Subject: three-axis test turntable for inertial sensors

We test and calibrate gyroscopes, accelerometers and inertial units, and need a three-axis rate and position turntable. We expect to take 30 a year.

The table is 320 mm across and carries 15 kg. Our fixtures use M6 holes in eight equal rows, on circles of 135, 185, 235 and 285 mm. The face must be flat within 0.02 mm. Most units fit a cylinder 180 mm across and 75 mm high. A few are taller, with their centre of mass up to 70 mm above the face; tell us if these restrict any movement. Each unit needs 16 lines of 2 A, through a 26-way D-sub.

All three axes must turn without end. The outer and middle axes need 200 deg/s and 100 deg/s², the inner one 300 deg/s and 200 deg/s². Position error and wobble may be 5 arc seconds per axis, and neighbouring axes must be square within 15.

It bolts to our benches by three M12 on a 324 mm circle. Its own parts must turn inside a 650 mm circle, the level table may stand 620 mm high at most, and the machine may weigh 110 kg without loose accessories. Someone will lean on it: allow 500 N, downward or inward, at its widest point. The table must not tip over in a power cut or while it is being loaded.

It works indoors at 0 to 40 °C, to IP20. Drives and controls are in a separate cabinet (220 V, 1.5 kW, 150 V motor supply), joined to the machine by one cable.

The builder is a precision machinery firm with sheet metal, welding, machining, grinding, lapping and printing. It buys from foundries, forges, moulders, heat treaters, coaters, electronics assemblers and the usual catalogue suppliers.

**Design reasoning**

## What five arc seconds asks for

Five arc seconds is 1.2 µm at a radius of 50 mm. The usual play of a gear is larger than that, so backlash, bearing fits and squareness drive the design more than strength does.

The load cases are:
- **Tipping load:** 15 kg centred 70 above the face.
- **Leaning:** 500 N at the widest point.
- **Temperature:** 0 to 40 °C, with steel bearings in a largely aluminium machine.

## Three crossing axes inside a 650 circle

| Choice | Taken | Alternative, and why it loses |
|---|---|---|
| Outer frame | Open U-shaped yoke | A closed frame puts a bar over the level table, in the way of loading |
| Tilt support | Two arms | On one arm, 15 kg at 185 mm adds 27 N m of bending whenever a load goes on |
| Drive | Motor directly on each shaft | A gear at 50 mm radius would need backlash below 1.2 µm |
| Tilt motor | One 34 mm stack in each pod | One 68 mm stack lengthens its pod by 34 and sweeps a 652 circle |
| Wiring | Slip rings in hollow shafts | Wound cable gives no endless turning |
| Yoke | Casting, machined all over | A solid blank of 456 x 150 x 345 weighs 64 kg; bolted arms add joints to the squareness chain |

The axes cross 459 above the bench. The table face lies 100 from the tilt axis, and the yoke's floor 230 below it. The bare table sweeps √(100² + 160²) = 189. The tail with all its trim weights sweeps √(186² + 97²) = 210, which leaves 20.

## Keeping the tilt axis in balance

A steel drum, a steel cover and two fixed weights hang opposite the table. Empty, they outweigh it by an estimated 3.8 N m. Up to five 2.8 kg discs stack on the tail cover. Together they add 2.78 x 9.81 x (0.132 + 0.144 + 0.156 + 0.168 + 0.180) = 21.3 N m.

The worst load gives 15 x 9.81 x 0.170 = 25.0 N m, so it balances within about 0.1 N m. With five discs left on an empty table, 3.8 + 21.3 = 25.1 N m remains. The worst load standing on a 1.7 kg riser plate, with no discs, leaves 15 x 9.81 x 0.190 + 1.7 x 9.81 x 0.110 - 3.8 = 26.0 N m. One power-off brake of 32 N m would hold that only 1.23 times, too little where a load can swing down on hands. Each trunnion therefore carries one, for 2 x 32 = 64 N m, or 2.46 times. The second costs 1.8 kg and a cable in the right arm, whose contacts take the last two places of the plug under the yoke's floor cover.

The right side floats, so its brake's air gap changes. Yoke, less housing and steel, gives (456 x 21.5 - 230 x 23.6 - 226 x 12) x 20 / 10⁶ = 0.03 over 20 K, and a housing 10 K warmer or colder than the yoke gives 0.05 more. Set at 0.3 to 0.4, the gap stays between 0.21 and 0.49; the brakes are bought for 0.2 to 0.5. Someone leaning inward on a pod closes it by at least 500 x 250³ / (3 x 70,000 x 800,000) = 0.05 more, reckoned for an arm without pockets, so this brake may rub meanwhile. That leaves 0.16 or less, under the brake's 0.2: the arm must be made stiffer, or a brake with a wider range bought. The gap is still to be checked at 0 and 40 °C, and under that push, on the first machine.

## Torque on each axis

| Axis | Needed | Available, rated / peak |
|---|---|---|
| Azimuth | Machine, load and discs, 124 kg, all put at 0.294 m: 10.7 kg m² x 1.75 rad/s² = 19 N m | 9 / 25 N m |
| Tilt | The same 124 kg put at 0.225 m: 11.0 N m, and up to 4.7 from imbalance | 14 / 42 N m |
| Spin | Table and load as discs: 0.28 kg m² x 3.49 rad/s² = 1.0 N m | 2.5 / 7.5 N m |

The first two rows are deliberate upper bounds. Peak torque at full speed on all axes together is 25 x 3.49 + 42 x 3.49 + 7.5 x 5.24 = 273 W of mechanical power.

## Bearings that keep their fit and preload

Each axis has a matched back-to-back angular contact pair with a 25° contact angle. Ball centres are 59 apart on azimuth and 70 on spin. Tilt has its pair in the left arm and a floating deep groove bearing in the right one, 370 away. If the 230 wide housing runs 10 K warmer than the yoke, it grows 0.05, and the floating outer ring lets it.

A pair unloads at about 2.83 times its preload. On azimuth that is 2.83 x 450 = 1,270 N, above the 1,220 N that even the whole 124 kg would weigh.

Over 20 K, an aluminium bore outgrows a 125 steel ring by 0.029, while seats are matched within 0.004. All bearings therefore sit in steel cartridges. The azimuth and spin cartridges hang by their flanges with 0.1 play. The tilt cartridges have ground spigots in the yoke's honed 132 bores.

## Measuring and squaring

Each encoder ring sits on a taper and is trued within 0.003. On the 75 ring that is still 0.003 / 37.5, or 16.5 arc seconds, so the remaining error is measured and stored in the controller. The spin read head stands square to the tilt axis, where the load's weight changes its gap but doesn't shift the scale past it.

Fifteen arc seconds across the 124 shaft flange is 9 µm. The yoke's foot and the spin cartridge's seat are therefore lapped in against an autocollimator.

## Pieces for thirty machines a year

No piece needs a die at this volume. The yoke alone needs a casting pattern.

| Pieces | Material | Process, and what it asks |
|---|---|---|
| Yoke | A356 | Sand cast, T6, milled all over; both arm bores honed in line |
| Pedestal | 6061-T6 | Turned from bar, then flats and holes milled |
| Spindle housing | 6061-T6 | Turned and milled; trunnion pilots honed in one holding |
| Pod drums | 6061-T6 | Turned from tube |
| Azimuth shaft, trunnions, spindle | 42CrMo4 | Turned, then pilot, flange, shoulder and journal ground in one holding |
| Bearing cartridges, pod necks | C45 | Turned, bearing bores ground |
| Spacers | C45 | Turned; each pair's spacers ground to one length |
| Collar, hubs, retainers, brake flanges, tail drum | C45 | Turned, drilled |
| Tail cover | C45 | Disc, milled while held by its own holes |
| Table | 7075-T6 | Sawn disc, milled, both faces lapped |
| Riser plate | 6061-T6 | Turned, grooved, lapped |
| Base plate | S235 | Cut from plate, faced |
| Balance weights; trim weights | S235 | Milled; laser cut and drilled |
| Covers, lids, cap, socket plate | 5052-H32 | Laser cut |
| Slip ring forks; brake shims | 304 | Laser cut, forks bent |
| Head brackets | 6061-T6 | Milled |
| Junction boards | FR4 | Etched, populated |

The yoke is 150 deep and 40 thick, with pockets 30 deep on both sides of a 32 rib. Pushed inward with 500 N, 260 above the lower end of the slopes' pockets, that rib alone would see 130,000 / (32 x 40² / 6) = 15 MPa. Deflection matters more than strength here.

Bought parts are the bearings, locknuts, four frameless motors, brakes, encoders, slip rings, plugs, sockets, brass spacers and posts, dowels and screws.

## One cable in, sixteen lines out

One 55-contact socket on the pedestal takes everything. Wires pass through slip rings of 42, 30 and 18 ways. Between the rings they run up the azimuth shaft, along a covered channel in the yoke's back and through the right trunnion. The D-sub lies 46 under the table face, so a mated plug stays below the load. A flat-based unit stands on a 20 thick grooved riser plate that lets its cable out. Motor, encoder and user bundles are screened apart.

## Putting it together and opening it again

1. Build the azimuth bearings into the pedestal, then fit motor, encoder and slip ring from below.
2. Bolt on and lap in the yoke.
3. Build the spin unit and hold it between the arms.
4. Insert the trunnions through the arm bores, then the brake parts and cartridges.
5. Draw in the harness, and fit motors, drums and covers.
6. Fit the table, balance it, tune it and store the encoder corrections.

Lids, tail cover and bottom cover open each drive for service. The bottom cover comes out through the base plate's 220 hole, once the machine is off its bench. Bearings are greased for life.

## Check against the brief

- **Table, load and M6 pattern:** met; 320 and 15 kg, with four holes in each of eight rows.
- **Flat within 0.02:** lapped; to be tested.
- **Endless turning with the usual unit:** met. On the riser, 180 x 75 sweeps 215 and clears the floor by 15.
- **Taller units:** restricted. A uniform unit centred 70 up reaches 240 from the tilt axis, past the floor at 230. The controller limits tilt for any load beyond 225. In a power cut only the brakes stop it, within 6.3 x 3.49² / (2 x (64 - 4.7)) = 0.65 rad, or 37°, plus their closing time; the limit must leave that room.
- **Sixteen lines of 2 A, 26-way D-sub:** met in count and connector; the signal ways of the two larger slip rings are specified at 2 A, which their maker has still to confirm.
- **Speeds:** to be tested.
- **Accelerations:** met on peak torque by the bounds above, for loads centred on the spin axis.
- **5 and 15 arc seconds:** to be tested. Position depends on the stored correction.
- **Bench bolts:** met; three M12 on 324. They are essential, since leaning gives 500 x 0.459 = 230 N m against 165 N m from the machine's weight.
- **650 circle:** met; 588 over the lid screws.
- **Height 620:** met; 559.
- **110 kg:** 95 kg specified, with both brakes; to be weighed.
- **500 N lean:** the yoke's stress is low, 15 MPa against a yield of about 165, but a downward push on top of about 970 N of turning weight passes 1,270 N and can unload the lower azimuth bearing. That pair needs a preload of at least 1,470 / 2.83 = 520 N, and more for the push's tilting moment, which is still to be worked out. The right brake's gap needs the change named under the tilt axis's balance. The whole machine is to be tested. Accuracy isn't promised meanwhile.
- **Power cut and loading:** tilt holds, 64 against 26.0 N m, or 2.46 times. Spin and azimuth have no brake, so an off-centre load can swing and a sideways push turns the yoke. Neither tips the table over, and a load put on a level table doesn't swing.
- **0 to 40 °C and IP20:** designed for; to be tested.
- **Cabinet and single cable:** 150 V motors and one socket, met. The 1.5 kW isn't shown: the rails can peak at 150 x 10 + 24 x 1.8 + 5 x 0.75 = 1,547 W before drive losses, so the bus must be limited to less than 10 A, and the motors' winding losses worked out to fit.

Three trade-offs remain. The retainer screws take only 1 N m, since more would shorten the spacer and remove preload. The main socket has two spare contacts. A 15 kg unit centred 70 above its own base, standing on the riser, leaves about 4.7 N m untrimmed.

design.py (build123d, millimetres) builds the pieces and their assembly, and ends with product, the parts list, where each made piece names the folder of its shop programs. Its other words: bodies: what moves as one, the first standing still; joins: how the copies of a body hold; joints: a tree, each at 0 in the pose drawn; cables: drawn only; order: each copy with the way it comes from, and how far; show: about six seconds of the product at work; stands: false if it is held, hung or bolted down; mounted: what a wall, door or bench holds; beside: lies by the product; carries: the load of its use; yearly: how many are made in a year; spec: the ratings, loads, sizes and flows of such a product; drives: what moves each axis; tools: tool points with their payload; tolerances: datums, sizes and fits that matter, by piece. Part 1 of 3:

FILE: design.py
"""Three-axis rate and position turntable: 320 mm table, 15 kg load, three endless direct-drive axes."""
import functools
import math

from build123d import *


# ---------------------------------------------------------------- skeleton
AXIS_Z = 459  # the three axes cross here
TABLE_FACE = 100  # from the tilt axis
POD_END = 284
TILT = 51

# ---------------------------------------------------------------- fits and fasteners
PILOT = 0.03  # play of a centring spigot
BOND = 0.06  # gap for retaining compound under a magnet ring
STATOR_BOND = 0.15  # gap for epoxy round a stator
SNUG = 0.01  # play of a ground spigot in a honed bore
TIGHT = 0.02  # a dowel's interference
EASY = 0.1  # play of an easy fit: a dowel's in the other piece, a spacer's, a retainer's
LEAD = 0.5  # lead-in chamfer
BREAK = 0.3  # every cut edge that a hand meets is broken so much, or its piece is tumbled
NIP = 0.8  # gap under a retainer: it bears on the outer ring alone, though each ring be 0.15 narrow
GRIND = 0.3  # stock on a ground diameter
REAM = 0.2  # a reamed hole is drilled so much smaller
PITCH = {3: 0.5, 4: 0.7, 5: 0.8, 6: 1, 8: 1.25, 10: 1.5}
CORE = {3: 2.5, 4: 3.3, 5: 4.2, 6: 5, 8: 6.8, 10: 8.5}
CLEAR = {3: 3.4, 4: 4.5, 5: 5.5, 6: 6.6, 8: 9, 10: 11, 12: 13.5}
HEAD = {3: 5.5, 4: 7, 5: 8.5, 6: 10, 8: 13, 10: 16}
COUNTERBORE = {3: 6, 4: 7.5, 5: 9.5, 6: 11, 8: 14, 10: 17.5}
KEY = {3: 2.5, 4: 3, 5: 4, 6: 5, 8: 6, 10: 8}
SINK = {3: 6.8, 5: 11.4}  # countersinks for ISO 10642
POINT = 140  # carbide drills
RUN_ON = 3  # pitches of core hole under a blind thread
# All screws are set with medium thread lock, but those of the covers and the cap


def polar(r, angle):
    return (r * math.cos(math.radians(angle)), r * math.sin(math.radians(angle)))


def circle(pcd, count, start=0):
    return [polar(pcd / 2, start + 360 * k / count) for k in range(count)]


def square(pitch):
    return [(x * pitch / 2, y * pitch / 2) for x, y in ((1, 1), (-1, 1), (-1, -1), (1, -1))]


def turn(points, angle):
    c, s = polar(1, angle)
    return [(x * c - y * s, x * s + y * c) for x, y in points]


# ---------------------------------------------------------------- the drive that all axes share
# Each drive is laid out along its shaft from its deck (z = 0), the face that carries read head and board;
ROOM = 21  # deck to lid
STACK_END = -10
SHAFT_END = -20
RING_SEAT = -8  # the slip ring's flange
SCALE_SEAT, SCALE_WEB, SCALE_TOP = 4, 4, 11
# An encoder ring sits on a taper without play. Its six screws draw it down unevenly until it runs true within 0.003 on the axis's own bearings;
# what error is left is measured against a polygon and stored in the controller
SCALE_TAPER, SCALE_DRAW = 15, 0.5
HUB_SHOULDER = SCALE_SEAT - SCALE_DRAW
WINDING = 5  # end turns beyond the stack
AIR_GAP = 0.7
# The angular contact bearings come as matched pairs, back to back, with their preload ground into their faces.
# The two spacers of a pair are ground side by side to one length within 0.002, so that nut and retainer bring up just that preload.
# The azimuth pair has a contact angle of 25 deg, so that the weight on it doesn't unload the lower bearing; collar and nut clamp it alike, with 12 kN (1.8 N m on the collar's screws).
# The tilt and spin pairs have 25 deg and a medium preload; retainer and nut clamp each alike, with 7.5 kN (1 N m on the retainer's screws, 60 N m on the nut).
# Each seat is matched to its ring within 0.004, and the high points of a pair's rings are set in line
SMALL_BEARING = (50, 80, 16)  # 7010 and 6010
LARGE_BEARING = (80, 125, 22)  # 7016
SMALL_NUT = (50, 1.5, 70, 61, 11)  # KM10: thread, pitch, outside, face, width
LARGE_NUT = (80, 2, 105, 95, 15)  # KM16
SMALL_MOTOR = (110, 77, 62)  # stator outside, magnets outside, magnet ring's bore
LARGE_MOTOR = (160, 117, 100)
SMALL_SEAT, LARGE_SEAT = SMALL_MOTOR[0] + STATOR_BOND, LARGE_MOTOR[0] + STATOR_BOND
TILT_STACK, SPIN_STACK, AZIMUTH_STACK = 34, 12, 20
SMALL_SCALE, LARGE_SCALE = 75, 130  # encoder rings; bore 20 less, screws on 10 less
LARGE_SHIFT = (LARGE_SCALE - SMALL_SCALE) / 2  # head, board and plug stand so much further out on the azimuth
SMALL_NUT_SEAT = STACK_END - TILT_STACK - 1 - SMALL_NUT[4]
LARGE_NUT_SEAT = STACK_END - AZIMUTH_STACK - 1 - LARGE_NUT[4]
SMALL_SHOULDER, LARGE_SHOULDER = 60, 92  # on the shaft, inner ring only
SMALL_LIP, LARGE_LIP = 74, 116  # in the housing, outer ring only
SMALL_END, LARGE_END = 46, 74  # the hub's pilot
WIRE_BORE, LARGE_WIRE_BORE = 26, 50
SMALL_HUB_PCD, LARGE_HUB_PCD = 36, 62
HUB_DOWEL_AT = 30
HUB_SINK, HUB_THREAD = 4.5, 10
SMALL_DOWEL, LARGE_DOWEL = (4, 10), (6, 16)
SLIP_D, SLIP_FLANGE, SLIP_FLANGE_T, SLIP_SHAFT, SLIP_CORE = 25, 44.5, 2.5, 12, 16
SLIP_CAP, SLIP_TIP, SLIP_LUG_W, SLIP_LUG_R = -3, 1, 4, 21
SLIP_SCREWS = circle(35, 3, 90)
SLIP_LENGTH = {"azimuth": 80, "tilt": 60, "spin": 40}
M3_THREAD = 9
DECK_PCD = 120
DECK_SCREWS = circle(DECK_PCD, 8, 22.5)
DECK_U, DECK_V = DECK_SCREWS[0]
HEAD_AT, BOARD_AT, PLUG_AT, LEAD_AT = 90, 180, -22.5, 40
# The spin axis's head stands square to the tilt axis: there the load's weight only alters its gap, and doesn't shift the scale past it. The motor plug changes sides
SPIN_HEAD_AT, SPIN_BOARD_AT, SPIN_PLUG_AT, SPIN_LEAD_AT = HEAD_AT - 90, BOARD_AT - 90, 180 - PLUG_AT, 180 - LEAD_AT
DECK_THREAD = 10.5

# Read head and its bracket
HEAD_GAP, HEAD_DEEP, HEAD_LONG, HEAD_HIGH, HEAD_SINK = 0.8, 16, 36, 10, 2.5
HEAD_U = SMALL_SCALE / 2 + HEAD_GAP + HEAD_DEEP / 2
HEAD_SCREWS = [(HEAD_U + 2, 9), (HEAD_U + 2, -9)]
BRACKET_T, BRACKET_IN, BRACKET_R, BRACKET_W, BRACKET_CORNER, BRACKET_PLAY = 5, 41, 63.5, 55, 2, 0.8

# Junction board
BOARD_T, BOARD_LIFT, BOARD_HOLE = 1.6, 4, 3.2
BOARD_IN, BOARD_END, BOARD_PLUG_U = 40, 27, 46
BOARD_OUTLINE = [(BOARD_IN, -BOARD_END), (57, -BOARD_END), (61.5, -14), (61.5, 14), (57, BOARD_END), (BOARD_IN, BOARD_END)]

# Motor plug in its screw-down holder
PLUG_U, PLUG_W, PLUG_LONG, PLUG_HIGH, PLUG_LUG = 49, 9, 24, 10, 3

# Harness plug on two posts, where the harness meets a slip ring's leads and holds them clear of the hub
HARNESS_PLUG_LONG, HARNESS_PLUG_HIGH, WIDE_PLUG, NARROW_PLUG, POST_D, POST_HIGH = 14, 7, 26, 12, 6, 12
HARNESS_PLUG_Y = {"azimuth": -81, "tilt": -45, "spin": -61, "well": 27}  # of its two screws
HARNESS_PLUG_PITCH, HARNESS_PLUG_REAR, HARNESS_LUG = 40, 6, 2.5

# Slip ring fork: a tray on the same posts that carries the ring's leads over the hub. Its finger takes the ring's lug, in plain view
# and before the cover goes on; the slot is flared, and 1 wider than the lug so that it puts no side load on the ring
FORK_T, FORK_BEND, FORK_HALF, FORK_EAR, FORK_ARM, FORK_END = 1.5, 3, 14.5, 4, 9, -14
FINGER_W, FINGER_TIP, FORK_SLOT, FORK_SLOT_TOP, FORK_FLARE = 12, -2.5, SLIP_LUG_W + 1, 3, 1.5
FORK_TOP = POST_HIGH + FORK_T

# Bearing retainer of the tilt and spin axes
RETAINER_D, RETAINER_T, RETAINER_SPIGOT, RETAINER_SINK = 104, 8, 2, 4.4
RETAINER_SCREWS = circle(92, 6)
M4_THREAD = 10
NECK_THREAD = 11  # on the floating side the retainer sits on the neck itself, and its screws go deeper

# A power-off brake on each trunnion: its magnet sits on a flange that is also that side's bearing retainer
BRAKE_FLANGE_D, BRAKE_D, BRAKE_BORE, BRAKE_FOOT, BRAKE_SPIGOT, BRAKE_GAP, ARMATURE_T, ARMATURE_SINK = 130, 110, 66, 4, 2, 0.3, 7.7, 4.4
BRAKE_SCREWS, ARMATURE_SCREWS = circle(120, 6), circle(80, 4, 67.5)
# A shim under the armature sets the air gap to 0.3 +0.1: on the left it is cut from stock of 0.1 to 1 to suit the finished cartridge and trunnion, on the right from 0.9 to 1.8 to suit yoke and housing as well; both are drawn at the middle
SHIM_T, SHIM_D, SHIM_BORE, SHIM_HOLE = 0.5, 99, 62.2, 7
FLOAT_SHIM_T = SHIM_T + NIP  # the right brake's flange sits on the neck itself, so much further out, and its shim is thicker by as much
BRAKE_LEAD_R, BRAKE_LEAD_HOLE = 56.5, 11  # its plug passes
BRAKE_PLUG, BRAKE_PLUG_X, BRAKE_PLUG_SINK, BRAKE_LANE = (24, 8, 7), -62, 3, 23.5  # in the wireway

# ---------------------------------------------------------------- base
PLATE_D, PLATE_T, PLATE_FLAT = 380, 15, 177
BENCH_HOLES = circle(324, 3, 90)  # M12 bolts or levelling feet
FOOT_W, FOOT_D, FOOT_TOP = 225, 292, 47
FOOT_SCREWS = circle(256, 4, 45)
FOOT_SINK = 10.5
FOOT_DOWELS = [(100, -72), (-100, 72)]
BODY_D, BODY_DIAGONAL = 236, 220
SHOULDER_Z, CROWN, SHOULDER_D, SHOULDER_TOP = 135, (220, 151.5, -120), 192, 168
STEP_D, PEDESTAL_TOP = 188, 172
BOTTOM_D, BOTTOM_T, BOTTOM_Z, BOTTOM_ROOM = 218, 3, 19, 198
BOTTOM_SCREWS = circle(206, 6, 30)
SERVICE_D = BOTTOM_D + 2  # the bottom cover comes out through the base plate
COVER_THREAD = 7
AZIMUTH_DECK = BOTTOM_Z + ROOM
LOWER_BEARING_Z = AZIMUTH_DECK - LARGE_NUT_SEAT
UPPER_BEARING_TOP = 167
AZIMUTH_SPACING = UPPER_BEARING_TOP - LOWER_BEARING_Z - 2 * LARGE_BEARING[2]
SOCKET_Z, SOCKET_PLATE, SOCKET_PLATE_T, SOCKET_PLATE_R, SOCKET_HOLE = 96.5, 54, 3, 3, 25
SOCKET_PLATE_SCREWS, SOCKET_SCREWS = square(45), square(27.5)
SOCKET_FLANGE, SOCKET_FLANGE_T, SOCKET_D, SOCKET_LONG, SOCKET_REAR = 37, 2.5, 27, 14.5, 9
SOCKET_POCKET, SOCKET_POCKET_R, SOCKET_POCKET_DEEP = 36, 5.5, 33
DROP_D, DROP_X = 16, 90.5  # cable bore in the pedestal's wall
COLLAR_D, COLLAR_TOP, COLLAR_EDGE, COLLAR_FLOOR, COLLAR_SINK = 176, 184, 6, 177, 6.5
COLLAR_SCREWS = circle(146, 8, 22.5)
M6_THREAD = 13
# The azimuth and spin bearings sit in steel cartridges, which hang by their flanges with play in the aluminium: fit and preload hold from 0 to 50 C
BEARING_LIP = 6
AZIMUTH_CARTRIDGE_D, AZIMUTH_CARTRIDGE_FLANGE, AZIMUTH_CARTRIDGE_Z = 135, 164, PEDESTAL_TOP - 14
AZIMUTH_CARTRIDGE_SCREWS, AZIMUTH_CARTRIDGE_SINK = circle(148, 8), 6.5

# ---------------------------------------------------------------- yoke
YOKE_Z, YOKE_W, YOKE_DEEP, YOKE_T, YOKE_FOOT, SLOPE = 189, 420, 150, 40, 200, 30
YOKE_BLENDS = (10, 30, 50, 40)  # outside low and high, inside high and low
ARM_OUT, ARM_IN, FLOOR_Z = YOKE_W / 2, YOKE_W / 2 - YOKE_T, YOKE_Z + YOKE_T
BOSS_END, ARM_BORE = 228, 132
YOKE_EDGE, YOKE_EDGE_END, YOKE_EDGE_RUN = 2, AXIS_Z - 20, 1  # the rounded edges run out under the bosses
RIB, POCKET_W, POCKET_DEEP, POCKET_R = 32, 44, 30, 4.5
POCKET_Z, POCKET_ARC = 269, 90
SLOPE_POCKET = (20, 92)  # from the foot's corner, up the slope
FLANGE_D, FLANGE_T, YOKE_PILOT, PILOT_LONG = 124, 11, 60, 5
YOKE_SCREWS, YOKE_DOWEL = circle(106, 8, 22.5), (53, 0)
WELL_D, WELL_Z = 122, 204
FLOOR_COVER_D, FLOOR_COVER_Z, SHEET = 140, 223, 3
FLOOR_SCREWS = circle(129, 4, 45)
COVER_PLAY = 0.4
WAY_W, WAY_DEEP, WAY_COVER_W, WAY_SCREW_OFF = 16, 12, 35, 12  # channel in the yoke's back
WAY_MOUTH, WAY_MOUTH_DEEP, WAY_BEND = 52, 18, 45
CROSS_Z, CROSS_D, CROSS_DEEP = AXIS_Z - 52, 18, 58


def yoke_line(inset, top):
    """The right half of the U, so far inside its outer face: foot, both corners, top of the arm."""
    z, x = YOKE_Z + inset, YOKE_FOOT / 2 - inset * math.tan(math.radians(SLOPE / 2))
    return [(0, z), (x, z), (ARM_OUT - inset, z + (ARM_OUT - inset - x) * math.tan(math.radians(SLOPE))), (ARM_OUT - inset, top)]


def way_screws():
    """Pairs of screws across the wireway: two stations on each arm, one on each slope, one each side of the middle."""
    points = []
    for inset in (YOKE_T / 2 - WAY_SCREW_OFF, YOKE_T / 2 + WAY_SCREW_OFF):
        _, low, high, top = yoke_line(inset, CROSS_Z - 15)
        points += [(45, low[1]), ((low[0] + high[0]) / 2, (low[1] + high[1]) / 2), (high[0], 310), top]
    return [(side * x, z) for side in (1, -1) for x, z in points]


WAY_SCREWS = way_screws()
BRAKE_PLUG_AT = (-BRAKE_PLUG_X, YOKE_Z + BRAKE_LANE)  # seen from behind

# ---------------------------------------------------------------- pods
LID_T = 3
POD_DECK = POD_END - LID_T - ROOM
POD_D, POD_START, POD_BORE, POD_FLOOR, POD_EYE = 144, 254 - POD_DECK, 128, 4, 80
LID_SCREWS, LID_THREADS = circle(135, 8), [(0, 7), (0, -7)]  # the two in the middle take a handle, and are plugged
NECK_D, NECK_FLANGE_T, NECK_SINK, NECK_BLEND = 130, 8, 3.2, 2.5
NECK_SEAT, NECK_START = BOSS_END - POD_DECK, 164 - POD_DECK
NECK_PCD = 142
NECK_SCREWS, NECK_DOWEL = circle(NECK_PCD, 8), polar(NECK_PCD / 2, 22.5)
GALLERY = (100, 181 - POD_DECK, 201 - POD_DECK)  # cable groove round the cartridge
SLOT_Y, SLOT_LONG, SLOT_W, SLOT_END = -54.5, 32, 13, GALLERY[2] - 1  # cable slot beside the stator
WINDOW_Y, WINDOW = -58.5, (239 - POD_DECK, 251 - POD_DECK)
LEAD_R, LEAD_NOTCH = 47, 13  # the motor's lead and its plug pass the drum's floor
TILT_BEARING = NECK_START + RETAINER_SPIGOT
TILT_SPACING = SMALL_NUT_SEAT - TILT_BEARING - 2 * SMALL_BEARING[2]
FLOAT_SPACING = (SMALL_BEARING[2] + TILT_SPACING) / 2
SPACER_RIB = SMALL_LIP - 3  # centres the tilt's inner spacer in the outer one until the trunnion is in

# ---------------------------------------------------------------- tilting housing, about the crossing of the axes
HOUSING_BAR, HOUSING_D, HOUSING_H, CHEEK_X, CHEEK_W, PAD_D, PAD_X = 260, 198, 130, 113, 118, 106, 115
TRUNNION_D, TRUNNION_T, TRUNNION_PILOT, TRUNNION_SINK = 100, 12, 40, 6.5
TRUNNION_SEAT = PAD_X - POD_DECK
TRUNNION_SCREWS, TRUNNION_DOWEL = circle(80, 8), polar(40, 22.5)
TAIL_D, TAIL_END, TAIL_BORE, TAIL_PILOT, TAIL_PILOT_LONG, TAIL_SINK = 194, -115, 176, 130, 4, 14
SPIN_DECK = TAIL_END + ROOM
TAIL_SEAT = SPIN_DECK + HOUSING_H / 2
TAIL_SCREWS, M5_THREAD = circle(155, 6), 12
TAIL_COVER_T, TAIL_COVER_SINK = 11, 7.4
TAIL_COVER_SCREWS = circle(184, 6, 30)
TRIM_PCD, TRIM_T, TRIM_COUNT = 120, 12, 5  # discs that stack on the tail cover to offset the load, each turned 60 on the one before
TRIM_HOLES = circle(TRIM_PCD, 6)
WEIGHT_PCD, WEIGHT_W, WEIGHT_ARC, WEIGHT_T, WEIGHT_SINK = 155, 19, 84, 19, 5.5
WEIGHT_SCREWS = [polar(WEIGHT_PCD / 2, 30), polar(WEIGHT_PCD / 2, -30)]
HARNESS_X, HARNESS_D = 76, 20
CLAMP_HOLE, CLAMP_HOLES = 8.5, [(x * 84, y * 30) for x, y in square(2)]  # the housing is screwed down by them to be milled
SPIN_BEARING_TOP, NUT_ROOM = 48, 100
REAR_BEARING_Z = SPIN_DECK - SMALL_NUT_SEAT
SPIN_SPACING = SPIN_BEARING_TOP - REAR_BEARING_Z - 2 * SMALL_BEARING[2]
RECESS_D, RECESS_Z = 118, SPIN_BEARING_TOP + RETAINER_SPIGOT
SPIN_CARTRIDGE_D, SPIN_CARTRIDGE_Z = 92, RECESS_Z - 15
SPIN_CARTRIDGE_SCREWS, SPIN_CARTRIDGE_SINK = circle(104, 6, 30), 5.5
LIGHT_PCD, LIGHT_W, LIGHT_ARC, LIGHT_DEEP = 154, 26, 90, 80  # lightening pockets under the table

# ---------------------------------------------------------------- table
TABLE_D, TABLE_T, TABLE_BORE, TABLE_SINK = 320, 30, 50, 15
TABLE_BACK = TABLE_FACE - TABLE_T
ROWS, LOAD_FIRST, LOAD_PITCH, LOAD_THREAD = 8, 135, 25, 14  # M6
LOAD_HOLES = [p for k in range(4) for p in circle(LOAD_FIRST + 2 * LOAD_PITCH * k, ROWS)]
TABLE_PCD = 95
TABLE_SCREWS, TABLE_DOWEL = circle(TABLE_PCD, 8), polar(TABLE_PCD / 2, 22.5)
CAP_D, CAP_T, CAP_SEAT = 70, 3, 5  # cap and screw heads stay under the face
CAP_SCREWS = circle(60, 4)
SPINDLE_FLANGE = 115
USER_WELL, USER_Z = 45, TABLE_FACE - 46  # the socket lies so deep that a mated DA plug's hood stays under the face
USER_PITCH, USER_FLANGE_T, USER_POCKET, USER_POCKET_DEEP = 33.3, 1, (28.2, 11.4, 3.1), 6  # D-sub shell A, IEC 60807
USER_SCREWS, USER_REAR = [(USER_PITCH / 2, 0), (-USER_PITCH / 2, 0)], 5
JACK_HEX, JACK_HIGH, JACK_THREAD = 4.75, 5, 6  # screwlocks for the plug's 4-40 UNC screws, MIL-DTL-24308

# Riser plate for a flat-based load that is wired: its cable leaves by the groove underneath. The trim weights are kept on it, behind the pedestal
RISER_D, RISER_T, RISER_GROOVE, RISER_GROOVE_AT = 210, 20, 16, 180 / ROWS
RISER_HOLES, RISER_THREADS = LOAD_HOLES[:2 * ROWS], turn(TRIM_HOLES[1::2], RISER_GROOVE_AT)
STORE = polar(440, 130)


# ================================================================ turned sections
# Rows are (diameter, z, edge), z rising; a positive edge is a chamfer, a negative one a radius.
def shaft_end(bearing, nut, seat, end):
    """From the journal outward: locknut thread, then the hub's pilot."""
    top = seat + nut[4] + LEAD
    return [(bearing[0], top, nut[1] * 0.8), (end - PILOT, top), (end - PILOT, SHAFT_END, LEAD)]


def relief(nut, seat):
    """Groove between the ground journal and the thread: diameter, from, to."""
    return (nut[0] - 2 * nut[1], seat - 3, seat + 1)


def shaft(seat, pilot, pilot_long, flange, flange_t, shoulder, shoulder_end, bearing, nut, nut_seat, end, bore, play=PILOT):
    """Pilot, flange face, bearing shoulder and journal are ground in one holding, and run true to each other within 0.002."""
    outside = [(pilot - play, seat - pilot_long, LEAD), (pilot - play, seat), (flange, seat, LEAD), (flange, seat + flange_t, LEAD),
               (shoulder, seat + flange_t, -1), (shoulder, shoulder_end, LEAD), (bearing[0], shoulder_end), *shaft_end(bearing, nut, nut_seat, end)]
    return outside, [(bore, seat - pilot_long, 1), (bore, SHAFT_END, LEAD)]


def sleeve(bore, outside, long):
    return [(outside, 0, 0.3), (outside, long, 0.3)], [(bore, 0, LEAD), (bore, long, LEAD)]


def taper(scale, z):
    """The row of an encoder ring's seat at that height."""
    return (scale - 20 + 2 * (SCALE_SEAT + SCALE_WEB - z) * math.tan(math.radians(SCALE_TAPER)), z)


def cartridge(body, flange, bearing, lip, seat, flange_z, top):
    foot = seat - BEARING_LIP
    return ([(body - EASY, foot, 1), (body - EASY, flange_z), (flange, flange_z, LEAD), (flange, top, LEAD)],
            [(lip, foot, LEAD), (lip, seat), (bearing[1], seat), (bearing[1], top, 1)])


def hub(motor, stack, end, scale, step, recess):
    outside = [(motor[2] - BOND, STACK_END - stack, LEAD), (motor[2] - BOND, STACK_END), *step, (scale - 2, HUB_SHOULDER, LEAD),
               taper(scale, HUB_SHOULDER), taper(scale, SCALE_SEAT + SCALE_WEB)]
    return outside, [(end, STACK_END - stack, LEAD), (end, SHAFT_END), (WIRE_BORE, SHAFT_END, LEAD), (WIRE_BORE, RING_SEAT, LEAD),
                     (recess, RING_SEAT), (recess, SCALE_SEAT + SCALE_WEB, LEAD)]


AZIMUTH_SHAFT = shaft(AZIMUTH_DECK - YOKE_Z, YOKE_PILOT, PILOT_LONG, FLANGE_D, FLANGE_T, LARGE_SHOULDER, AZIMUTH_DECK - UPPER_BEARING_TOP,
                      LARGE_BEARING, LARGE_NUT, LARGE_NUT_SEAT, LARGE_END, LARGE_WIRE_BORE)
TRUNNION = shaft(TRUNNION_SEAT, TRUNNION_PILOT, PILOT_LONG, TRUNNION_D, TRUNNION_T, SMALL_SHOULDER, TILT_BEARING,
                 SMALL_BEARING, SMALL_NUT, SMALL_NUT_SEAT, SMALL_END, WIRE_BORE, SNUG)
USER_SEAT = SPIN_DECK - USER_Z
SPINDLE = (shaft(SPIN_DECK - TABLE_BACK, TABLE_BORE, PILOT_LONG, SPINDLE_FLANGE, FLANGE_T, SMALL_SHOULDER, SPIN_DECK - SPIN_BEARING_TOP,
                 SMALL_BEARING, SMALL_NUT, SMALL_NUT_SEAT, SMALL_END, WIRE_BORE)[0],
           [(USER_WELL, SPIN_DECK - TABLE_BACK - PILOT_LONG, LEAD), (USER_WELL, USER_SEAT), (WIRE_BORE, USER_SEAT, LEAD), (WIRE_BORE, SHAFT_END, LEAD)])
AZIMUTH_CARTRIDGE = cartridge(AZIMUTH_CARTRIDGE_D, AZIMUTH_CARTRIDGE_FLANGE, LARGE_BEARING, LARGE_LIP, LOWER_BEARING_Z, AZIMUTH_CARTRIDGE_Z, PEDESTAL_TOP)
SPIN_CARTRIDGE = cartridge(SPIN_CARTRIDGE_D, RECESS_D - 1, SMALL_BEARING, SMALL_LIP, REAR_BEARING_Z, SPIN_CARTRIDGE_Z, RECESS_Z)
ROTOR_HUB = hub(SMALL_MOTOR, TILT_STACK, SMALL_END, SMALL_SCALE, [(SMALL_SCALE - 2, STACK_END, LEAD)], 46)
AZIMUTH_HUB = hub(LARGE_MOTOR, AZIMUTH_STACK, LARGE_END, LARGE_SCALE, [(112, STACK_END, LEAD), (112, -3), (LARGE_SCALE - 2, -3, LEAD)], 100)
AZIMUTH_INNER_SPACER = sleeve(LARGE_BEARING[0] + EASY, LARGE_SHOULDER, AZIMUTH_SPACING)
AZIMUTH_OUTER_SPACER = sleeve(LARGE_LIP - 2, LARGE_BEARING[1] - EASY, AZIMUTH_SPACING)
TILT_INNER_SPACER = ([(SMALL_SHOULDER, 0, 0.3), (SMALL_SHOULDER, 1), (SPACER_RIB, 1, 0.3), (SPACER_RIB, TILT_SPACING - 1, 0.3), (SMALL_SHOULDER, TILT_SPACING - 1),
                      (SMALL_SHOULDER, TILT_SPACING, 0.3)], sleeve(SMALL_BEARING[0] + EASY, SMALL_SHOULDER, TILT_SPACING)[1])
TILT_OUTER_SPACER = sleeve(SMALL_LIP - 2, SMALL_BEARING[1] - EASY, TILT_SPACING)
FLOAT_SPACER = sleeve(SMALL_BEARING[0] + EASY, SMALL_SHOULDER, FLOAT_SPACING)
SPIN_INNER_SPACER = sleeve(SMALL_BEARING[0] + EASY, SMALL_SHOULDER, SPIN_SPACING)
SPIN_OUTER_SPACER = sleeve(SMALL_LIP - 2, SMALL_BEARING[1] - EASY, SPIN_SPACING)
RETAINER = ([(SMALL_BEARING[1] - EASY, -RETAINER_SPIGOT, LEAD), (SMALL_BEARING[1] - EASY, NIP), (RETAINER_D, NIP, LEAD), (RETAINER_D, RETAINER_T, LEAD)],
            [(SMALL_LIP - 2, -RETAINER_SPIGOT, 0.3), (SMALL_LIP - 2, 0), (SMALL_SHOULDER + 1, 0, LEAD), (SMALL_SHOULDER + 1, RETAINER_T, LEAD)])
BRAKE_FLANGE = ([*RETAINER[0][:2], (BRAKE_FLANGE_D, NIP, LEAD), (BRAKE_FLANGE_D, RETAINER_T, LEAD), (BRAKE_BORE - 2 * PILOT, RETAINER_T),
                 (BRAKE_BORE - 2 * PILOT, RETAINER_T + BRAKE_SPIGOT, LEAD)], [*RETAINER[1][:3], (SMALL_SHOULDER + 1, RETAINER_T + BRAKE_SPIGOT, LEAD)])
ARMATURE_BACK = NECK_START - TRUNNION_SEAT - TRUNNION_T - SHIM_T  # from the neck's inner face to the shim on the trunnion's flange
COLLAR = ([(LARGE_BEARING[1] - EASY, UPPER_BEARING_TOP, LEAD), (LARGE_BEARING[1] - EASY, PEDESTAL_TOP + NIP), (COLLAR_D, PEDESTAL_TOP + NIP, LEAD), (COLLAR_D, COLLAR_TOP, -COLLAR_EDGE)],
          [(LARGE_LIP - 2, UPPER_BEARING_TOP, 0.3), (LARGE_LIP - 2, UPPER_BEARING_TOP + 2), (LARGE_SHOULDER + 1, UPPER_BEARING_TOP + 2, LEAD),
           (LARGE_SHOULDER + 1, COLLAR_FLOOR, LEAD), (FLANGE_D + 2, COLLAR_FLOOR), (FLANGE_D + 2, COLLAR_TOP, LEAD)])
STATOR_SEAT_Z = AZIMUTH_DECK - STACK_END + AZIMUTH_STACK
PEDESTAL = ([(FOOT_D, PLATE_T, LEAD), (FOOT_D, FOOT_TOP, LEAD), (BODY_D, FOOT_TOP), (BODY_D, SHOULDER_Z), CROWN, (SHOULDER_D, SHOULDER_TOP),
             (STEP_D, SHOULDER_TOP), (STEP_D, PEDESTAL_TOP, -2)],
            [(BOTTOM_D, PLATE_T, LEAD), (BOTTOM_D, BOTTOM_Z), (BOTTOM_ROOM, BOTTOM_Z, LEAD), (BOTTOM_ROOM, AZIMUTH_DECK), (LARGE_SEAT, AZIMUTH_DECK, 1),
             (LARGE_SEAT, STATOR_SEAT_Z), (LARGE_MOTOR[0] - 4, STATOR_SEAT_Z), (LARGE_MOTOR[0] - 4, LOWER_BEARING_Z - BEARING_LIP),
             (AZIMUTH_CARTRIDGE_D, LOWER_BEARING_Z - BEARING_LIP, LEAD), (AZIMUTH_CARTRIDGE_D, AZIMUTH_CARTRIDGE_Z, 1),
             (AZIMUTH_CARTRIDGE_FLANGE + 1, AZIMUTH_CARTRIDGE_Z), (AZIMUTH_CARTRIDGE_FLANGE + 1, PEDESTAL_TOP, LEAD)])
# Spigot and bearing bore are ground in one holding, and the yoke's two bores honed in line. At assembly the yoke's foot and the spin cartridge's seat in the housing
# are lapped in against an autocollimator, until neighbouring axes are square within 15 arc seconds
NECK = ([(ARM_BORE - SNUG, NECK_START, 1), (ARM_BORE - SNUG, NECK_SEAT), (YOKE_DEEP, NECK_SEAT, BREAK), (YOKE_DEEP, NECK_SEAT + NECK_FLANGE_T, 0.2),
         (NECK_D - PILOT, NECK_SEAT + NECK_FLANGE_T, -NECK_BLEND), (NECK_D - PILOT, -POD_FLOOR, LEAD)],
        [(SMALL_BEARING[1], NECK_START, 1), (SMALL_BEARING[1], SMALL_NUT_SEAT), (SMALL_LIP, SMALL_NUT_SEAT), (SMALL_LIP, SMALL_NUT_SEAT + 4, LEAD),
         (SMALL_MOTOR[0] - 4, SMALL_NUT_SEAT + 4), (SMALL_MOTOR[0] - 4, STACK_END - TILT_STACK), (SMALL_SEAT, STACK_END - TILT_STACK), (SMALL_SEAT, -POD_FLOOR, LEAD)])
POD_DRUM = ([(POD_D, POD_START, LEAD), (POD_D, ROOM)],
            [(NECK_D, POD_START, LEAD), (NECK_D, -POD_FLOOR), (POD_EYE, -POD_FLOOR, LEAD), (POD_EYE, 0, LEAD), (POD_BORE, 0), (POD_BORE, ROOM, LEAD)])
HOUSING_BORE = [(TAIL_PILOT, -HOUSING_H / 2, LEAD), (TAIL_PILOT, -HOUSING_H / 2 + TAIL_PILOT_LONG + 1), (NUT_ROOM, -HOUSING_H / 2 + TAIL_PILOT_LONG + 1),
                (NUT_ROOM, REAR_BEARING_Z - BEARING_LIP), (SPIN_CARTRIDGE_D, REAR_BEARING_Z - BEARING_LIP, LEAD), (SPIN_CARTRIDGE_D, SPIN_CARTRIDGE_Z, 1),
                (RECESS_D, SPIN_CARTRIDGE_Z), (RECESS_D, HOUSING_H / 2, LEAD)]
TAIL_DRUM = ([(TAIL_PILOT - EASY, TAIL_SEAT - TAIL_PILOT_LONG, LEAD), (TAIL_PILOT - EASY, TAIL_SEAT), (TAIL_D, TAIL_SEAT, LEAD), (TAIL_D, ROOM, LEAD)],
             [(SMALL_MOTOR[0] - 4, TAIL_SEAT - TAIL_PILOT_LONG, LEAD), (SMALL_MOTOR[0] - 4, STACK_END - SPIN_STACK), (SMALL_SEAT, STACK_END - SPIN_STACK),
              (SMALL_SEAT, 0, LEAD), (TAIL_BORE, 0), (TAIL_BORE, ROOM, LEAD)])
TAIL_COVER = ([(TAIL_D, ROOM, LEAD), (TAIL_D, ROOM + TAIL_COVER_T, LEAD)], [(0, ROOM), (0, ROOM + TAIL_COVER_T)])
RISER = ([(RISER_D, 0, LEAD), (RISER_D, RISER_T, LEAD)], [(TABLE_BORE, 0, LEAD), (TABLE_BORE, RISER_T, LEAD)])


# ================================================================ features
def section(outside, inside):
    with BuildSketch(Plane.XZ) as half:
        rows = outside + inside[::-1]
        Polygon(*[(row[0] / 2, row[1]) for row in rows], align=None)
        for d, z, edge in (row for row in rows if len(row) > 2):
            corner = half.vertices().sort_by_distance((d / 2, z, 0))[0]
            chamfer(corner, edge) if edge > 0 else fillet(corner, -edge)
    return half.sketch


def band(inner, outer, z0, z1):
    return section([(outer, z0), (outer, z1)], [(inner, z0), (inner, z1)])


def cone(d):
    """Height of a drill's point."""
    return d / 2 / math.tan(math.radians(POINT / 2))


@functools.cache
def hole_form(*rows):
    with BuildPart() as form:
        revolve(section(list(rows), [(0, rows[0][1] - cone(rows[0][0])), (0, 0)]), Axis.Z)
    return form.part


def on(z, points, down=False):
    """Places on a face square to the axis; holes go into the face from above, or from below."""
    return Locations(*[Location((x, y, z), (180 if down else 0, 0, 0)) for x, y in points])


def tapped(size, depth):
    floor = -depth - RUN_ON * PITCH[size]
    add(hole_form((CORE[size], floor), (CORE[size], -depth), (size, -depth), (size, 0)), mode=Mode.SUBTRACT)


def drilled(d, depth):
    add(hole_form((d, -depth), (d, 0)), mode=Mode.SUBTRACT)


def through(d, depth):
    Cylinder(d / 2, depth, align=(Align.CENTER, Align.CENTER, Align.MAX), mode=Mode.SUBTRACT)


def counterbored(size, sink, depth):
    through(CLEAR[size], depth)
    through(COUNTERBORE[size], sink)


def countersunk(size, depth):
    through(CLEAR[size], depth)
    Cone(CLEAR[size] / 2, SINK[size] / 2, (SINK[size] - CLEAR[size]) / 2, align=(Align.CENTER, Align.CENTER, Align.MAX), mode=Mode.SUBTRACT)


def dowel_seat(dowel):
    reamed, depth = dowel[0] - TIGHT, dowel[1] / 2
    add(hole_form((dowel[0] - REAM, -depth - 1), (dowel[0] - REAM, -depth), (reamed, -depth), (reamed, 0)), mode=Mode.SUBTRACT)


def deck_holes(shift=0, head=HEAD_AT, board=BOARD_AT, plug=PLUG_AT):
    """Where bracket, board and motor plug are screwed to a deck."""
    pair = [(DECK_U + shift, DECK_V), (DECK_U + shift, -DECK_V)]
    return turn(pair, head) + turn(pair, board) + [polar(DECK_PCD / 2 + shift, plug)]


SPIN_DECK_HOLES = deck_holes(0, SPIN_HEAD_AT, SPIN_BOARD_AT, SPIN_PLUG_AT)


def harness_plug_holes(place):
    return [(side * HARNESS_PLUG_PITCH / 2, HARNESS_PLUG_Y[place]) for side in (1, -1)]


def under(points):
    """A drive's points as seen from a frame whose z runs the other way: azimuth and spin."""
    return [(-y, -x) for x, y in points]


# ================================================================ base
def plate_outline():
    with BuildSketch() as outline:
        Circle(PLATE_D / 2)
        RegularPolygon(PLATE_FLAT, 3, major_radius=False, rotation=90, mode=Mode.INTERSECT)
    return outline.sketch


def make_base_plate():
    with BuildPart() as plate:
        extrude(plate_outline(), PLATE_T)
        chamfer(plate.edges().group_by(Axis.Z)[-1], LEAD)
        with on(PLATE_T, [(0, 0)]):
            through(SERVICE_D, PLATE_T)
        with on(PLATE_T, BENCH_HOLES):
            through(CLEAR[12], PLATE_T)
        with on(0, FOOT_SCREWS, down=True):
            counterbored(10, FOOT_SINK, PLATE_T)
        with on(PLATE_T, FOOT_DOWELS):
            through(LARGE_DOWEL[0] + EASY, PLATE_T)
    return plate.part


SOCKET_FACE = Plane.YZ.offset(FOOT_W / 2).shift_origin((FOOT_W / 2, 0, SOCKET_Z))


def make_pedestal():
    with BuildPart() as pedestal:
        revolve(section(*PEDESTAL), Axis.Z)
        with BuildSketch():
            Rectangle(FOOT_W, FOOT_W)
        extrude(amount=PEDESTAL_TOP, mode=Mode.INTERSECT)
        with BuildSketch(Plane.XY.offset(FOOT_TOP)):
            Circle(FOOT_D / 2)
            Rectangle(BODY_DIAGONAL, BODY_DIAGONAL, rotation=45, mode=Mode.SUBTRACT)
        extrude(amount=PEDESTAL_TOP, mode=Mode.SUBTRACT)
        with on(FOOT_TOP, FOOT_SCREWS):
            through(10, FOOT_TOP)
        with on(AZIMUTH_CARTRIDGE_Z, AZIMUTH_CARTRIDGE_SCREWS):
            tapped(6, M6_THREAD + 1)
        with on(PLATE_T, FOOT_DOWELS, down=True):
            dowel_seat(LARGE_DOWEL)
        with on(BOTTOM_Z, BOTTOM_SCREWS, down=True):
            tapped(3, COVER_THREAD)
        with on(AZIMUTH_DECK, under(deck_holes(LARGE_SHIFT) + harness_plug_holes("azimuth")), down=True):
            tapped(3, DECK_THREAD)
        with on(AZIMUTH_DECK, [(DROP_X, 0)], down=True):
            drilled(DROP_D, SOCKET_Z - AZIMUTH_DECK)
        with BuildSketch(SOCKET_FACE):
            RectangleRounded(SOCKET_POCKET, SOCKET_POCKET, SOCKET_POCKET_R)
        extrude(amount=-SOCKET_POCKET_DEEP, mode=Mode.SUBTRACT)
        with Locations(SOCKET_FACE), on(0, SOCKET_PLATE_SCREWS):
            tapped(3, COVER_THREAD)
    return pedestal.part


def round_cover(d, thick, screws, sunk=True, threads=()):
    with BuildPart() as cover:
        with BuildSketch():
            Circle(d / 2)
        extrude(amount=thick)
        with on(thick, screws):
            countersunk(3, thick) if sunk else through(CLEAR[3], thick)
        if threads:
            with on(thick, threads):
                through(3, thick)
    return cover.part


def make_bottom_cover():
    return round_cover(BOTTOM_D - 2 * COVER_PLAY, BOTTOM_T, under(BOTTOM_SCREWS))


def make_socket_plate():
    with BuildPart() as plate:
        with BuildSketch():
            RectangleRounded(SOCKET_PLATE, SOCKET_PLATE, SOCKET_PLATE_R)
            Circle(SOCKET_HOLE / 2, mode=Mode.SUBTRACT)
        extrude(amount=SOCKET_PLATE_T)
        with on(SOCKET_PLATE_T, SOCKET_PLATE_SCREWS):
            through(CLEAR[3], SOCKET_PLATE_T)
        with on(SOCKET_PLATE_T, SOCKET_SCREWS):
            through(3, SOCKET_PLATE_T)
    return plate.part


def make_collar():
    with BuildPart() as collar:
        revolve(section(*COLLAR), Axis.Z)
        with on(COLLAR_TOP, COLLAR_SCREWS):
            counterbored(6, COLLAR_SINK, COLLAR_TOP - PEDESTAL_TOP)
    return collar.part


# ================================================================ cartridges, shafts, hubs and spacers
def make_azimuth_cartridge():
    flange = PEDESTAL_TOP - AZIMUTH_CARTRIDGE_Z
    with BuildPart() as piece:
        revolve(section(*AZIMUTH_CARTRIDGE), Axis.Z)
        with on(PEDESTAL_TOP, AZIMUTH_CARTRIDGE_SCREWS):
            counterbored(6, AZIMUTH_CARTRIDGE_SINK, flange)
        with on(PEDESTAL_TOP, COLLAR_SCREWS):
            through(6, flange)
    return piece.part


def make_spin_cartridge():
    with BuildPart() as piece:
        revolve(section(*SPIN_CARTRIDGE), Axis.Z)
        with on(RECESS_Z, SPIN_CARTRIDGE_SCREWS):
            counterbored(5, SPIN_CARTRIDGE_SINK, RECESS_Z - SPIN_CARTRIDGE_Z)
        with on(RECESS_Z, RETAINER_SCREWS):
            tapped(4, M4_THREAD)
    return piece.part


def finish_shaft_end(nut, seat, pcd):
    groove, z0, z1 = relief(nut, seat)
    revolve(band(groove, nut[0] + 1, z0, z1), Axis.Z, mode=Mode.SUBTRACT)
    with on(SHAFT_END, circle(pcd, 6)):
        tapped(4, HUB_THREAD)
    with on(SHAFT_END, [polar(pcd / 2, HUB_DOWEL_AT)]):
        dowel_seat(SMALL_DOWEL)


def make_azimuth_shaft():
    seat = AZIMUTH_DECK - YOKE_Z
    with BuildPart() as piece:
        revolve(section(*AZIMUTH_SHAFT), Axis.Z)
        finish_shaft_end(LARGE_NUT, LARGE_NUT_SEAT, LARGE_HUB_PCD)
        with on(seat, under(YOKE_SCREWS), down=True):
            through(8, FLANGE_T)
        with on(seat, under([YOKE_DOWEL]), down=True):
            dowel_seat(LARGE_DOWEL)
    return piece.part


def make_trunnion():
    with BuildPart() as piece:
        revolve(section(*TRUNNION), Axis.Z)
        finish_shaft_end(SMALL_NUT, SMALL_NUT_SEAT, SMALL_HUB_PCD)
        with on(TRUNNION_SEAT + TRUNNION_T, TRUNNION_SCREWS):
            counterbored(6, TRUNNION_SINK, TRUNNION_T)
        with on(TRUNNION_SEAT + TRUNNION_T, ARMATURE_SCREWS):
            through(4, TRUNNION_T)
        with on(TRUNNION_SEAT, [TRUNNION_DOWEL], down=True):
            drilled(LARGE_DOWEL[0] + EASY, LARGE_DOWEL[1] / 2 + 1)
    return piece.part


def user_pocket():
    with BuildSketch() as outline:
        RectangleRounded(*USER_POCKET, rotation=90)
    return outline.sketch


def make_spindle():
    seat = SPIN_DECK - TABLE_BACK
    with BuildPart() as piece:
        revolve(section(*SPINDLE), Axis.Z)
        finish_shaft_end(SMALL_NUT, SMALL_NUT_SEAT, SMALL_HUB_PCD)
        with on(seat, under(TABLE_SCREWS), down=True):
            through(8, FLANGE_T)
        with on(seat, under([TABLE_DOWEL]), down=True):
            dowel_seat(LARGE_DOWEL)
        with on(USER_SEAT, under(USER_SCREWS), down=True):
            tapped(3, COVER_THREAD)
        extrude(Plane.XY.offset(USER_SEAT) * user_pocket(), USER_POCKET_DEEP, mode=Mode.SUBTRACT)
    return piece.part


def drilled_hub(rows, pcd, scale, scale_through):
    web = RING_SEAT - SHAFT_END
    with BuildPart() as piece:
        revolve(section(*rows), Axis.Z)
        with on(RING_SEAT, circle(pcd, 6)):
            counterbored(4, HUB_SINK, web)
        with on(RING_SEAT, [polar(pcd / 2, HUB_DOWEL_AT)]):
            through(SMALL_DOWEL[0] + EASY, web)
        with on(RING_SEAT, SLIP_SCREWS):
            through(3, web)
        with on(HUB_SHOULDER, circle(scale - 10, 6)):
            through(3, scale_through) if scale_through else tapped(3, COVER_THREAD)
    return piece.part


AZIMUTH_HUB_FLANGE = HUB_SHOULDER - AZIMUTH_HUB[0][3][1]


def make_rotor_hub():
    return drilled_hub(ROTOR_HUB, SMALL_HUB_PCD, SMALL_SCALE, 0)


def make_azimuth_hub():
    return drilled_hub(AZIMUTH_HUB, LARGE_HUB_PCD, LARGE_SCALE, AZIMUTH_HUB_FLANGE)


def spacer(rows):
    with BuildPart() as piece:
        revolve(section(*rows), Axis.Z)
    return piece.part


def make_azimuth_inner_spacer():
    return spacer(AZIMUTH_INNER_SPACER)


def make_azimuth_outer_spacer():
    return spacer(AZIMUTH_OUTER_SPACER)


def make_tilt_inner_spacer():
    return spacer(TILT_INNER_SPACER)


def make_tilt_outer_spacer():
    return spacer(TILT_OUTER_SPACER)


def make_float_spacer():
    return spacer(FLOAT_SPACER)


def make_spin_inner_spacer():
    return spacer(SPIN_INNER_SPACER)


def make_spin_outer_spacer():
    return spacer(SPIN_OUTER_SPACER)


def make_bearing_retainer():
    with BuildPart() as piece:
        revolve(section(*RETAINER), Axis.Z)
        with on(RETAINER_T, RETAINER_SCREWS):
            counterbored(4, RETAINER_SINK, RETAINER_T)
    return piece.part


def make_brake_flange():
    with BuildPart() as piece:
        revolve(section(*BRAKE_FLANGE), Axis.Z)
        with on(RETAINER_T, RETAINER_SCREWS):
            counterbored(4, RETAINER_SINK, RETAINER_T)
        with on(RETAINER_T, BRAKE_SCREWS):
            through(4, RETAINER_T)
        with on(RETAINER_T, [(0, BRAKE_LEAD_R)]):
            through(BRAKE_LEAD_HOLE, RETAINER_T)
    return piece.part


def brake_shim(thick):
    with BuildPart() as shim:
        with BuildSketch():
            Circle(SHIM_D / 2)
            Circle(SHIM_BORE / 2, mode=Mode.SUBTRACT)
        extrude(amount=thick)
        with on(thick, ARMATURE_SCREWS):
            through(SHIM_HOLE, thick)
    return shim.part


def make_brake_shim():
    return brake_shim(SHIM_T)


def make_float_shim():
    return brake_shim(FLOAT_SHIM_T)


# ================================================================ yoke
def both_sides(half):
    return [(-x, z) for x, z in half[:0:-1]] + half[1:]


def yoke_outline(top=AXIS_Z):
    outer, inner = yoke_line(0, top), yoke_line(YOKE_T, top)
    with BuildSketch() as outline:
        Polygon(*both_sides(outer), *both_sides(inner)[::-1], align=None)
        for (x, z), radius in zip((outer[1], outer[2], inner[2], inner[1]), YOKE_BLENDS):
            fillet([outline.vertices().sort_by_distance((side * x, z, 0))[0] for side in (1, -1)], radius)
    return outline.sketch


def wireway_line():
    with BuildLine() as line:
        FilletPolyline(*both_sides(yoke_line(YOKE_T / 2, CROSS_Z)), radius=WAY_BEND)
    return line.wires()[0]


def wireway(width):
    with BuildSketch() as outline:
        add(Face(wireway_line().offset_2d(width / 2)))
    return outline.sketch


def arm_pockets():
    """Seen along the tilt axis, from the axis."""
    high = AXIS_Z - POCKET_Z
    with BuildSketch() as outline:
        with Locations(*[(side * (RIB + POCKET_W) / 2, -high / 2) for side in (1, -1)]):
            Rectangle(POCKET_W, high)
        Circle(POCKET_ARC, mode=Mode.SUBTRACT)
        fillet(outline.vertices(), POCKET_R)
    return outline.sketch


def slope_pockets():
    """Seen square to the slope, from the foot's corner."""
    start, end = SLOPE_POCKET
    with BuildSketch() as outline:
        with Locations(*[(side * (RIB + POCKET_W) / 2, (start + end) / 2) for side in (1, -1)]):
            RectangleRounded(POCKET_W, end - start, POCKET_R)
    return outline.sketch


def arm_plane(side, x):
    return Plane((side * x, 0, AXIS_Z), (0, side, 0), (side, 0, 0))


def slope_plane(side):
    run, rise = polar(1, SLOPE)
    return Plane((side * YOKE_FOOT / 2, 0, YOKE_Z), (0, side, 0), (side * rise, 0, -run))


def back_plane(depth=0):
    return Plane((0, YOKE_DEEP / 2 - depth, 0), (-1, 0, 0), (0, 1, 0))


def arm_tops():
    """Both arms from the end of their rounded edges up to the tilt axis."""
    with BuildPart() as run_out:
        with BuildSketch(Plane.XZ):
            Rectangle(YOKE_EDGE_RUN + YOKE_EDGE, YOKE_EDGE, align=(Align.MIN, Align.MAX))
            with Locations((YOKE_EDGE_RUN + YOKE_EDGE, -YOKE_EDGE)):
                Circle(YOKE_EDGE, mode=Mode.SUBTRACT)
        revolve(axis=Axis.Z)
    with BuildPart() as tops:
        with BuildSketch(Plane.XY.offset(YOKE_EDGE_END)):
            with GridLocations(ARM_OUT + ARM_IN, 0, 2, 1):
                Rectangle(YOKE_T, YOKE_DEEP)
        extrude(amount=AXIS_Z - YOKE_EDGE_END)
        with Locations(*[Location((side * x, way * YOKE_DEEP / 2, YOKE_EDGE_END), (-90 * way, 0, 0))
                         for side in (1, -1) for way in (1, -1) for x in (ARM_IN - YOKE_EDGE_RUN, ARM_OUT + YOKE_EDGE_RUN)]):
            add(run_out.part, mode=Mode.SUBTRACT)
    return tops.part

def make_yoke():
    with BuildPart() as yoke:
        extrude(Plane.XZ * yoke_outline(YOKE_EDGE_END), YOKE_DEEP / 2, both=True)
        front, *_, back = yoke.edges().group_by(Axis.Y)
        fillet([edge for edge in front + back if edge.center().Z < YOKE_EDGE_END - 1], YOKE_EDGE)
        add(arm_tops())
        for side in (1, -1):
            with BuildSketch(arm_plane(side, ARM_IN)):
                Circle(YOKE_DEEP / 2)
            extrude(amount=BOSS_END - ARM_IN)
            bore = section([(ARM_BORE, ARM_IN - 1), (ARM_BORE, BOSS_END - LEAD), (ARM_BORE + 2 * LEAD, BOSS_END)], [(0, ARM_IN - 1), (0, BOSS_END)])
            revolve(arm_plane(side, 0) * bore, Axis((0, 0, AXIS_Z), (1, 0, 0)), mode=Mode.SUBTRACT)
            with Locations(arm_plane(side, BOSS_END)):
                with on(0, NECK_SCREWS):
                    tapped(3, M3_THREAD)
                with on(0, [NECK_DOWEL]):
                    dowel_seat(SMALL_DOWEL)
            extrude(arm_plane(side, ARM_OUT) * arm_pockets(), POCKET_DEEP, dir=(-side, 0, 0), mode=Mode.SUBTRACT)
            extrude(slope_plane(side) * slope_pockets(), POCKET_DEEP, dir=-slope_plane(side).z_dir, mode=Mode.SUBTRACT)
        # the well in the floor, with the seat on the azimuth shaft
        revolve(section([(YOKE_PILOT + 2 * LEAD, YOKE_Z), (YOKE_PILOT, YOKE_Z + LEAD), (YOKE_PILOT, WELL_Z), (WELL_D, WELL_Z), (WELL_D, FLOOR_COVER_Z),
                         (FLOOR_COVER_D, FLOOR_COVER_Z), (FLOOR_COVER_D, FLOOR_Z)], [(0, YOKE_Z), (0, FLOOR_Z)]), Axis.Z, mode=Mode.SUBTRACT)
        with on(WELL_Z, YOKE_SCREWS):
            through(CLEAR[8], WELL_Z - YOKE_Z)
        with on(WELL_Z, [YOKE_DOWEL]):
            through(LARGE_DOWEL[0] + EASY, WELL_Z - YOKE_Z)
        with on(FLOOR_COVER_Z, FLOOR_SCREWS):
            tapped(3, COVER_THREAD)
        with on(WELL_Z, harness_plug_holes("well")):
            tapped(3, M3_THREAD)
        # the wireway in the back
        extrude(back_plane() * wireway(WAY_COVER_W), SHEET, dir=(0, -1, 0), mode=Mode.SUBTRACT)
        extrude(back_plane() * wireway(WAY_W), WAY_DEEP, dir=(0, -1, 0), mode=Mode.SUBTRACT)
        with BuildSketch(back_plane()):
            with Locations((0, YOKE_Z + YOKE_T / 2)):
                SlotOverall(WAY_MOUTH, WAY_W)
        extrude(amount=-WAY_MOUTH_DEEP, mode=Mode.SUBTRACT)
        with Locations(back_plane()), on(0, [(side * (ARM_OUT - YOKE_T / 2), CROSS_Z) for side in (1, -1)]):
            drilled(CROSS_D, CROSS_DEEP)
        with Locations(back_plane(SHEET)), on(0, WAY_SCREWS):
            tapped(3, COVER_THREAD)
        with Locations(back_plane(WAY_DEEP)), on(0, [BRAKE_PLUG_AT]):
            tapped(3, COVER_THREAD)
    return yoke.part


def make_floor_cover():
    return round_cover(FLOOR_COVER_D - 2 * COVER_PLAY, SHEET, FLOOR_SCREWS)


def make_wireway_cover():
    with BuildPart() as cover:
        extrude(wireway(WAY_COVER_W - 2 * COVER_PLAY), SHEET, dir=(0, 0, 1))
        with on(SHEET, WAY_SCREWS):
            countersunk(3, SHEET)
    return cover.part


# ================================================================ pods
def cable_slot():
    with BuildSketch() as outline:
        with Locations((0, SLOT_Y)):
            SlotOverall(SLOT_LONG, SLOT_W)
    return outline.sketch


def lead_notch():
    with BuildSketch() as outline:
        SlotCenterPoint(polar(POD_EYE / 2, LEAD_AT), polar(LEAD_R, LEAD_AT), LEAD_NOTCH)
    return outline.sketch


def make_pod_neck():
    with BuildPart() as neck:
        revolve(section(*NECK), Axis.Z)
        revolve(band(GALLERY[0], YOKE_DEEP, *GALLERY[1:]), Axis.Z, mode=Mode.SUBTRACT)
        extrude(Plane.XY.offset(SLOT_END) * cable_slot(), -SLOT_END, mode=Mode.SUBTRACT)
        with Locations((0, WINDOW_Y, sum(WINDOW) / 2)):
            Box(NECK_D, NECK_D / 2, WINDOW[1] - WINDOW[0], align=(Align.CENTER, Align.MAX, Align.CENTER), mode=Mode.SUBTRACT)
        with on(NECK_SEAT + NECK_FLANGE_T, NECK_SCREWS):
            counterbored(3, NECK_SINK, NECK_FLANGE_T)
        with on(NECK_SEAT + NECK_FLANGE_T, [NECK_DOWEL]):
            through(SMALL_DOWEL[0] + EASY, NECK_FLANGE_T)
        with on(NECK_START, [(0, -BRAKE_LEAD_R)], down=True):
            through(BRAKE_LEAD_HOLE, GALLERY[1] - NECK_START)
        with on(-POD_FLOOR, DECK_SCREWS):
            tapped(3, M3_THREAD)
        with on(NECK_START, RETAINER_SCREWS, down=True):
            tapped(4, NECK_THREAD)
    return neck.part


def make_pod_drum():
    with BuildPart() as drum:
        revolve(section(*POD_DRUM), Axis.Z)
        extrude(cable_slot(), -POD_FLOOR, mode=Mode.SUBTRACT)
        with on(0, DECK_SCREWS):
            through(CLEAR[3], POD_FLOOR)
        extrude(lead_notch(), -POD_FLOOR, mode=Mode.SUBTRACT)
        with on(0, harness_plug_holes("tilt")):
            through(3, POD_FLOOR)
        with on(ROOM, LID_SCREWS):
            tapped(3, COVER_THREAD)
    return drum.part


def make_pod_lid():
    return round_cover(POD_D, LID_T, LID_SCREWS, sunk=False, threads=LID_THREADS)


def bracket_outline():
    with BuildSketch() as outline:
        Circle(BRACKET_R)
        with Locations((BRACKET_IN, 0)):
            Rectangle(BRACKET_R, BRACKET_W, align=(Align.MIN, Align.CENTER), mode=Mode.INTERSECT)
        fillet(outline.vertices().filter_by(lambda v: abs(v.Y) > 1), BRACKET_CORNER)
    return outline.sketch


def bracket_slots():
    with BuildSketch() as outline:
        with Locations((DECK_U, DECK_V), (DECK_U, -DECK_V)):
            SlotCenterToCenter(BRACKET_PLAY, CLEAR[3])
    return outline.sketch


def make_head_bracket():
    with BuildPart() as bracket:
        extrude(bracket_outline(), BRACKET_T)
        extrude(bracket_slots(), BRACKET_T, mode=Mode.SUBTRACT)
        with on(BRACKET_T, HEAD_SCREWS):
            through(3, BRACKET_T)
    return bracket.part
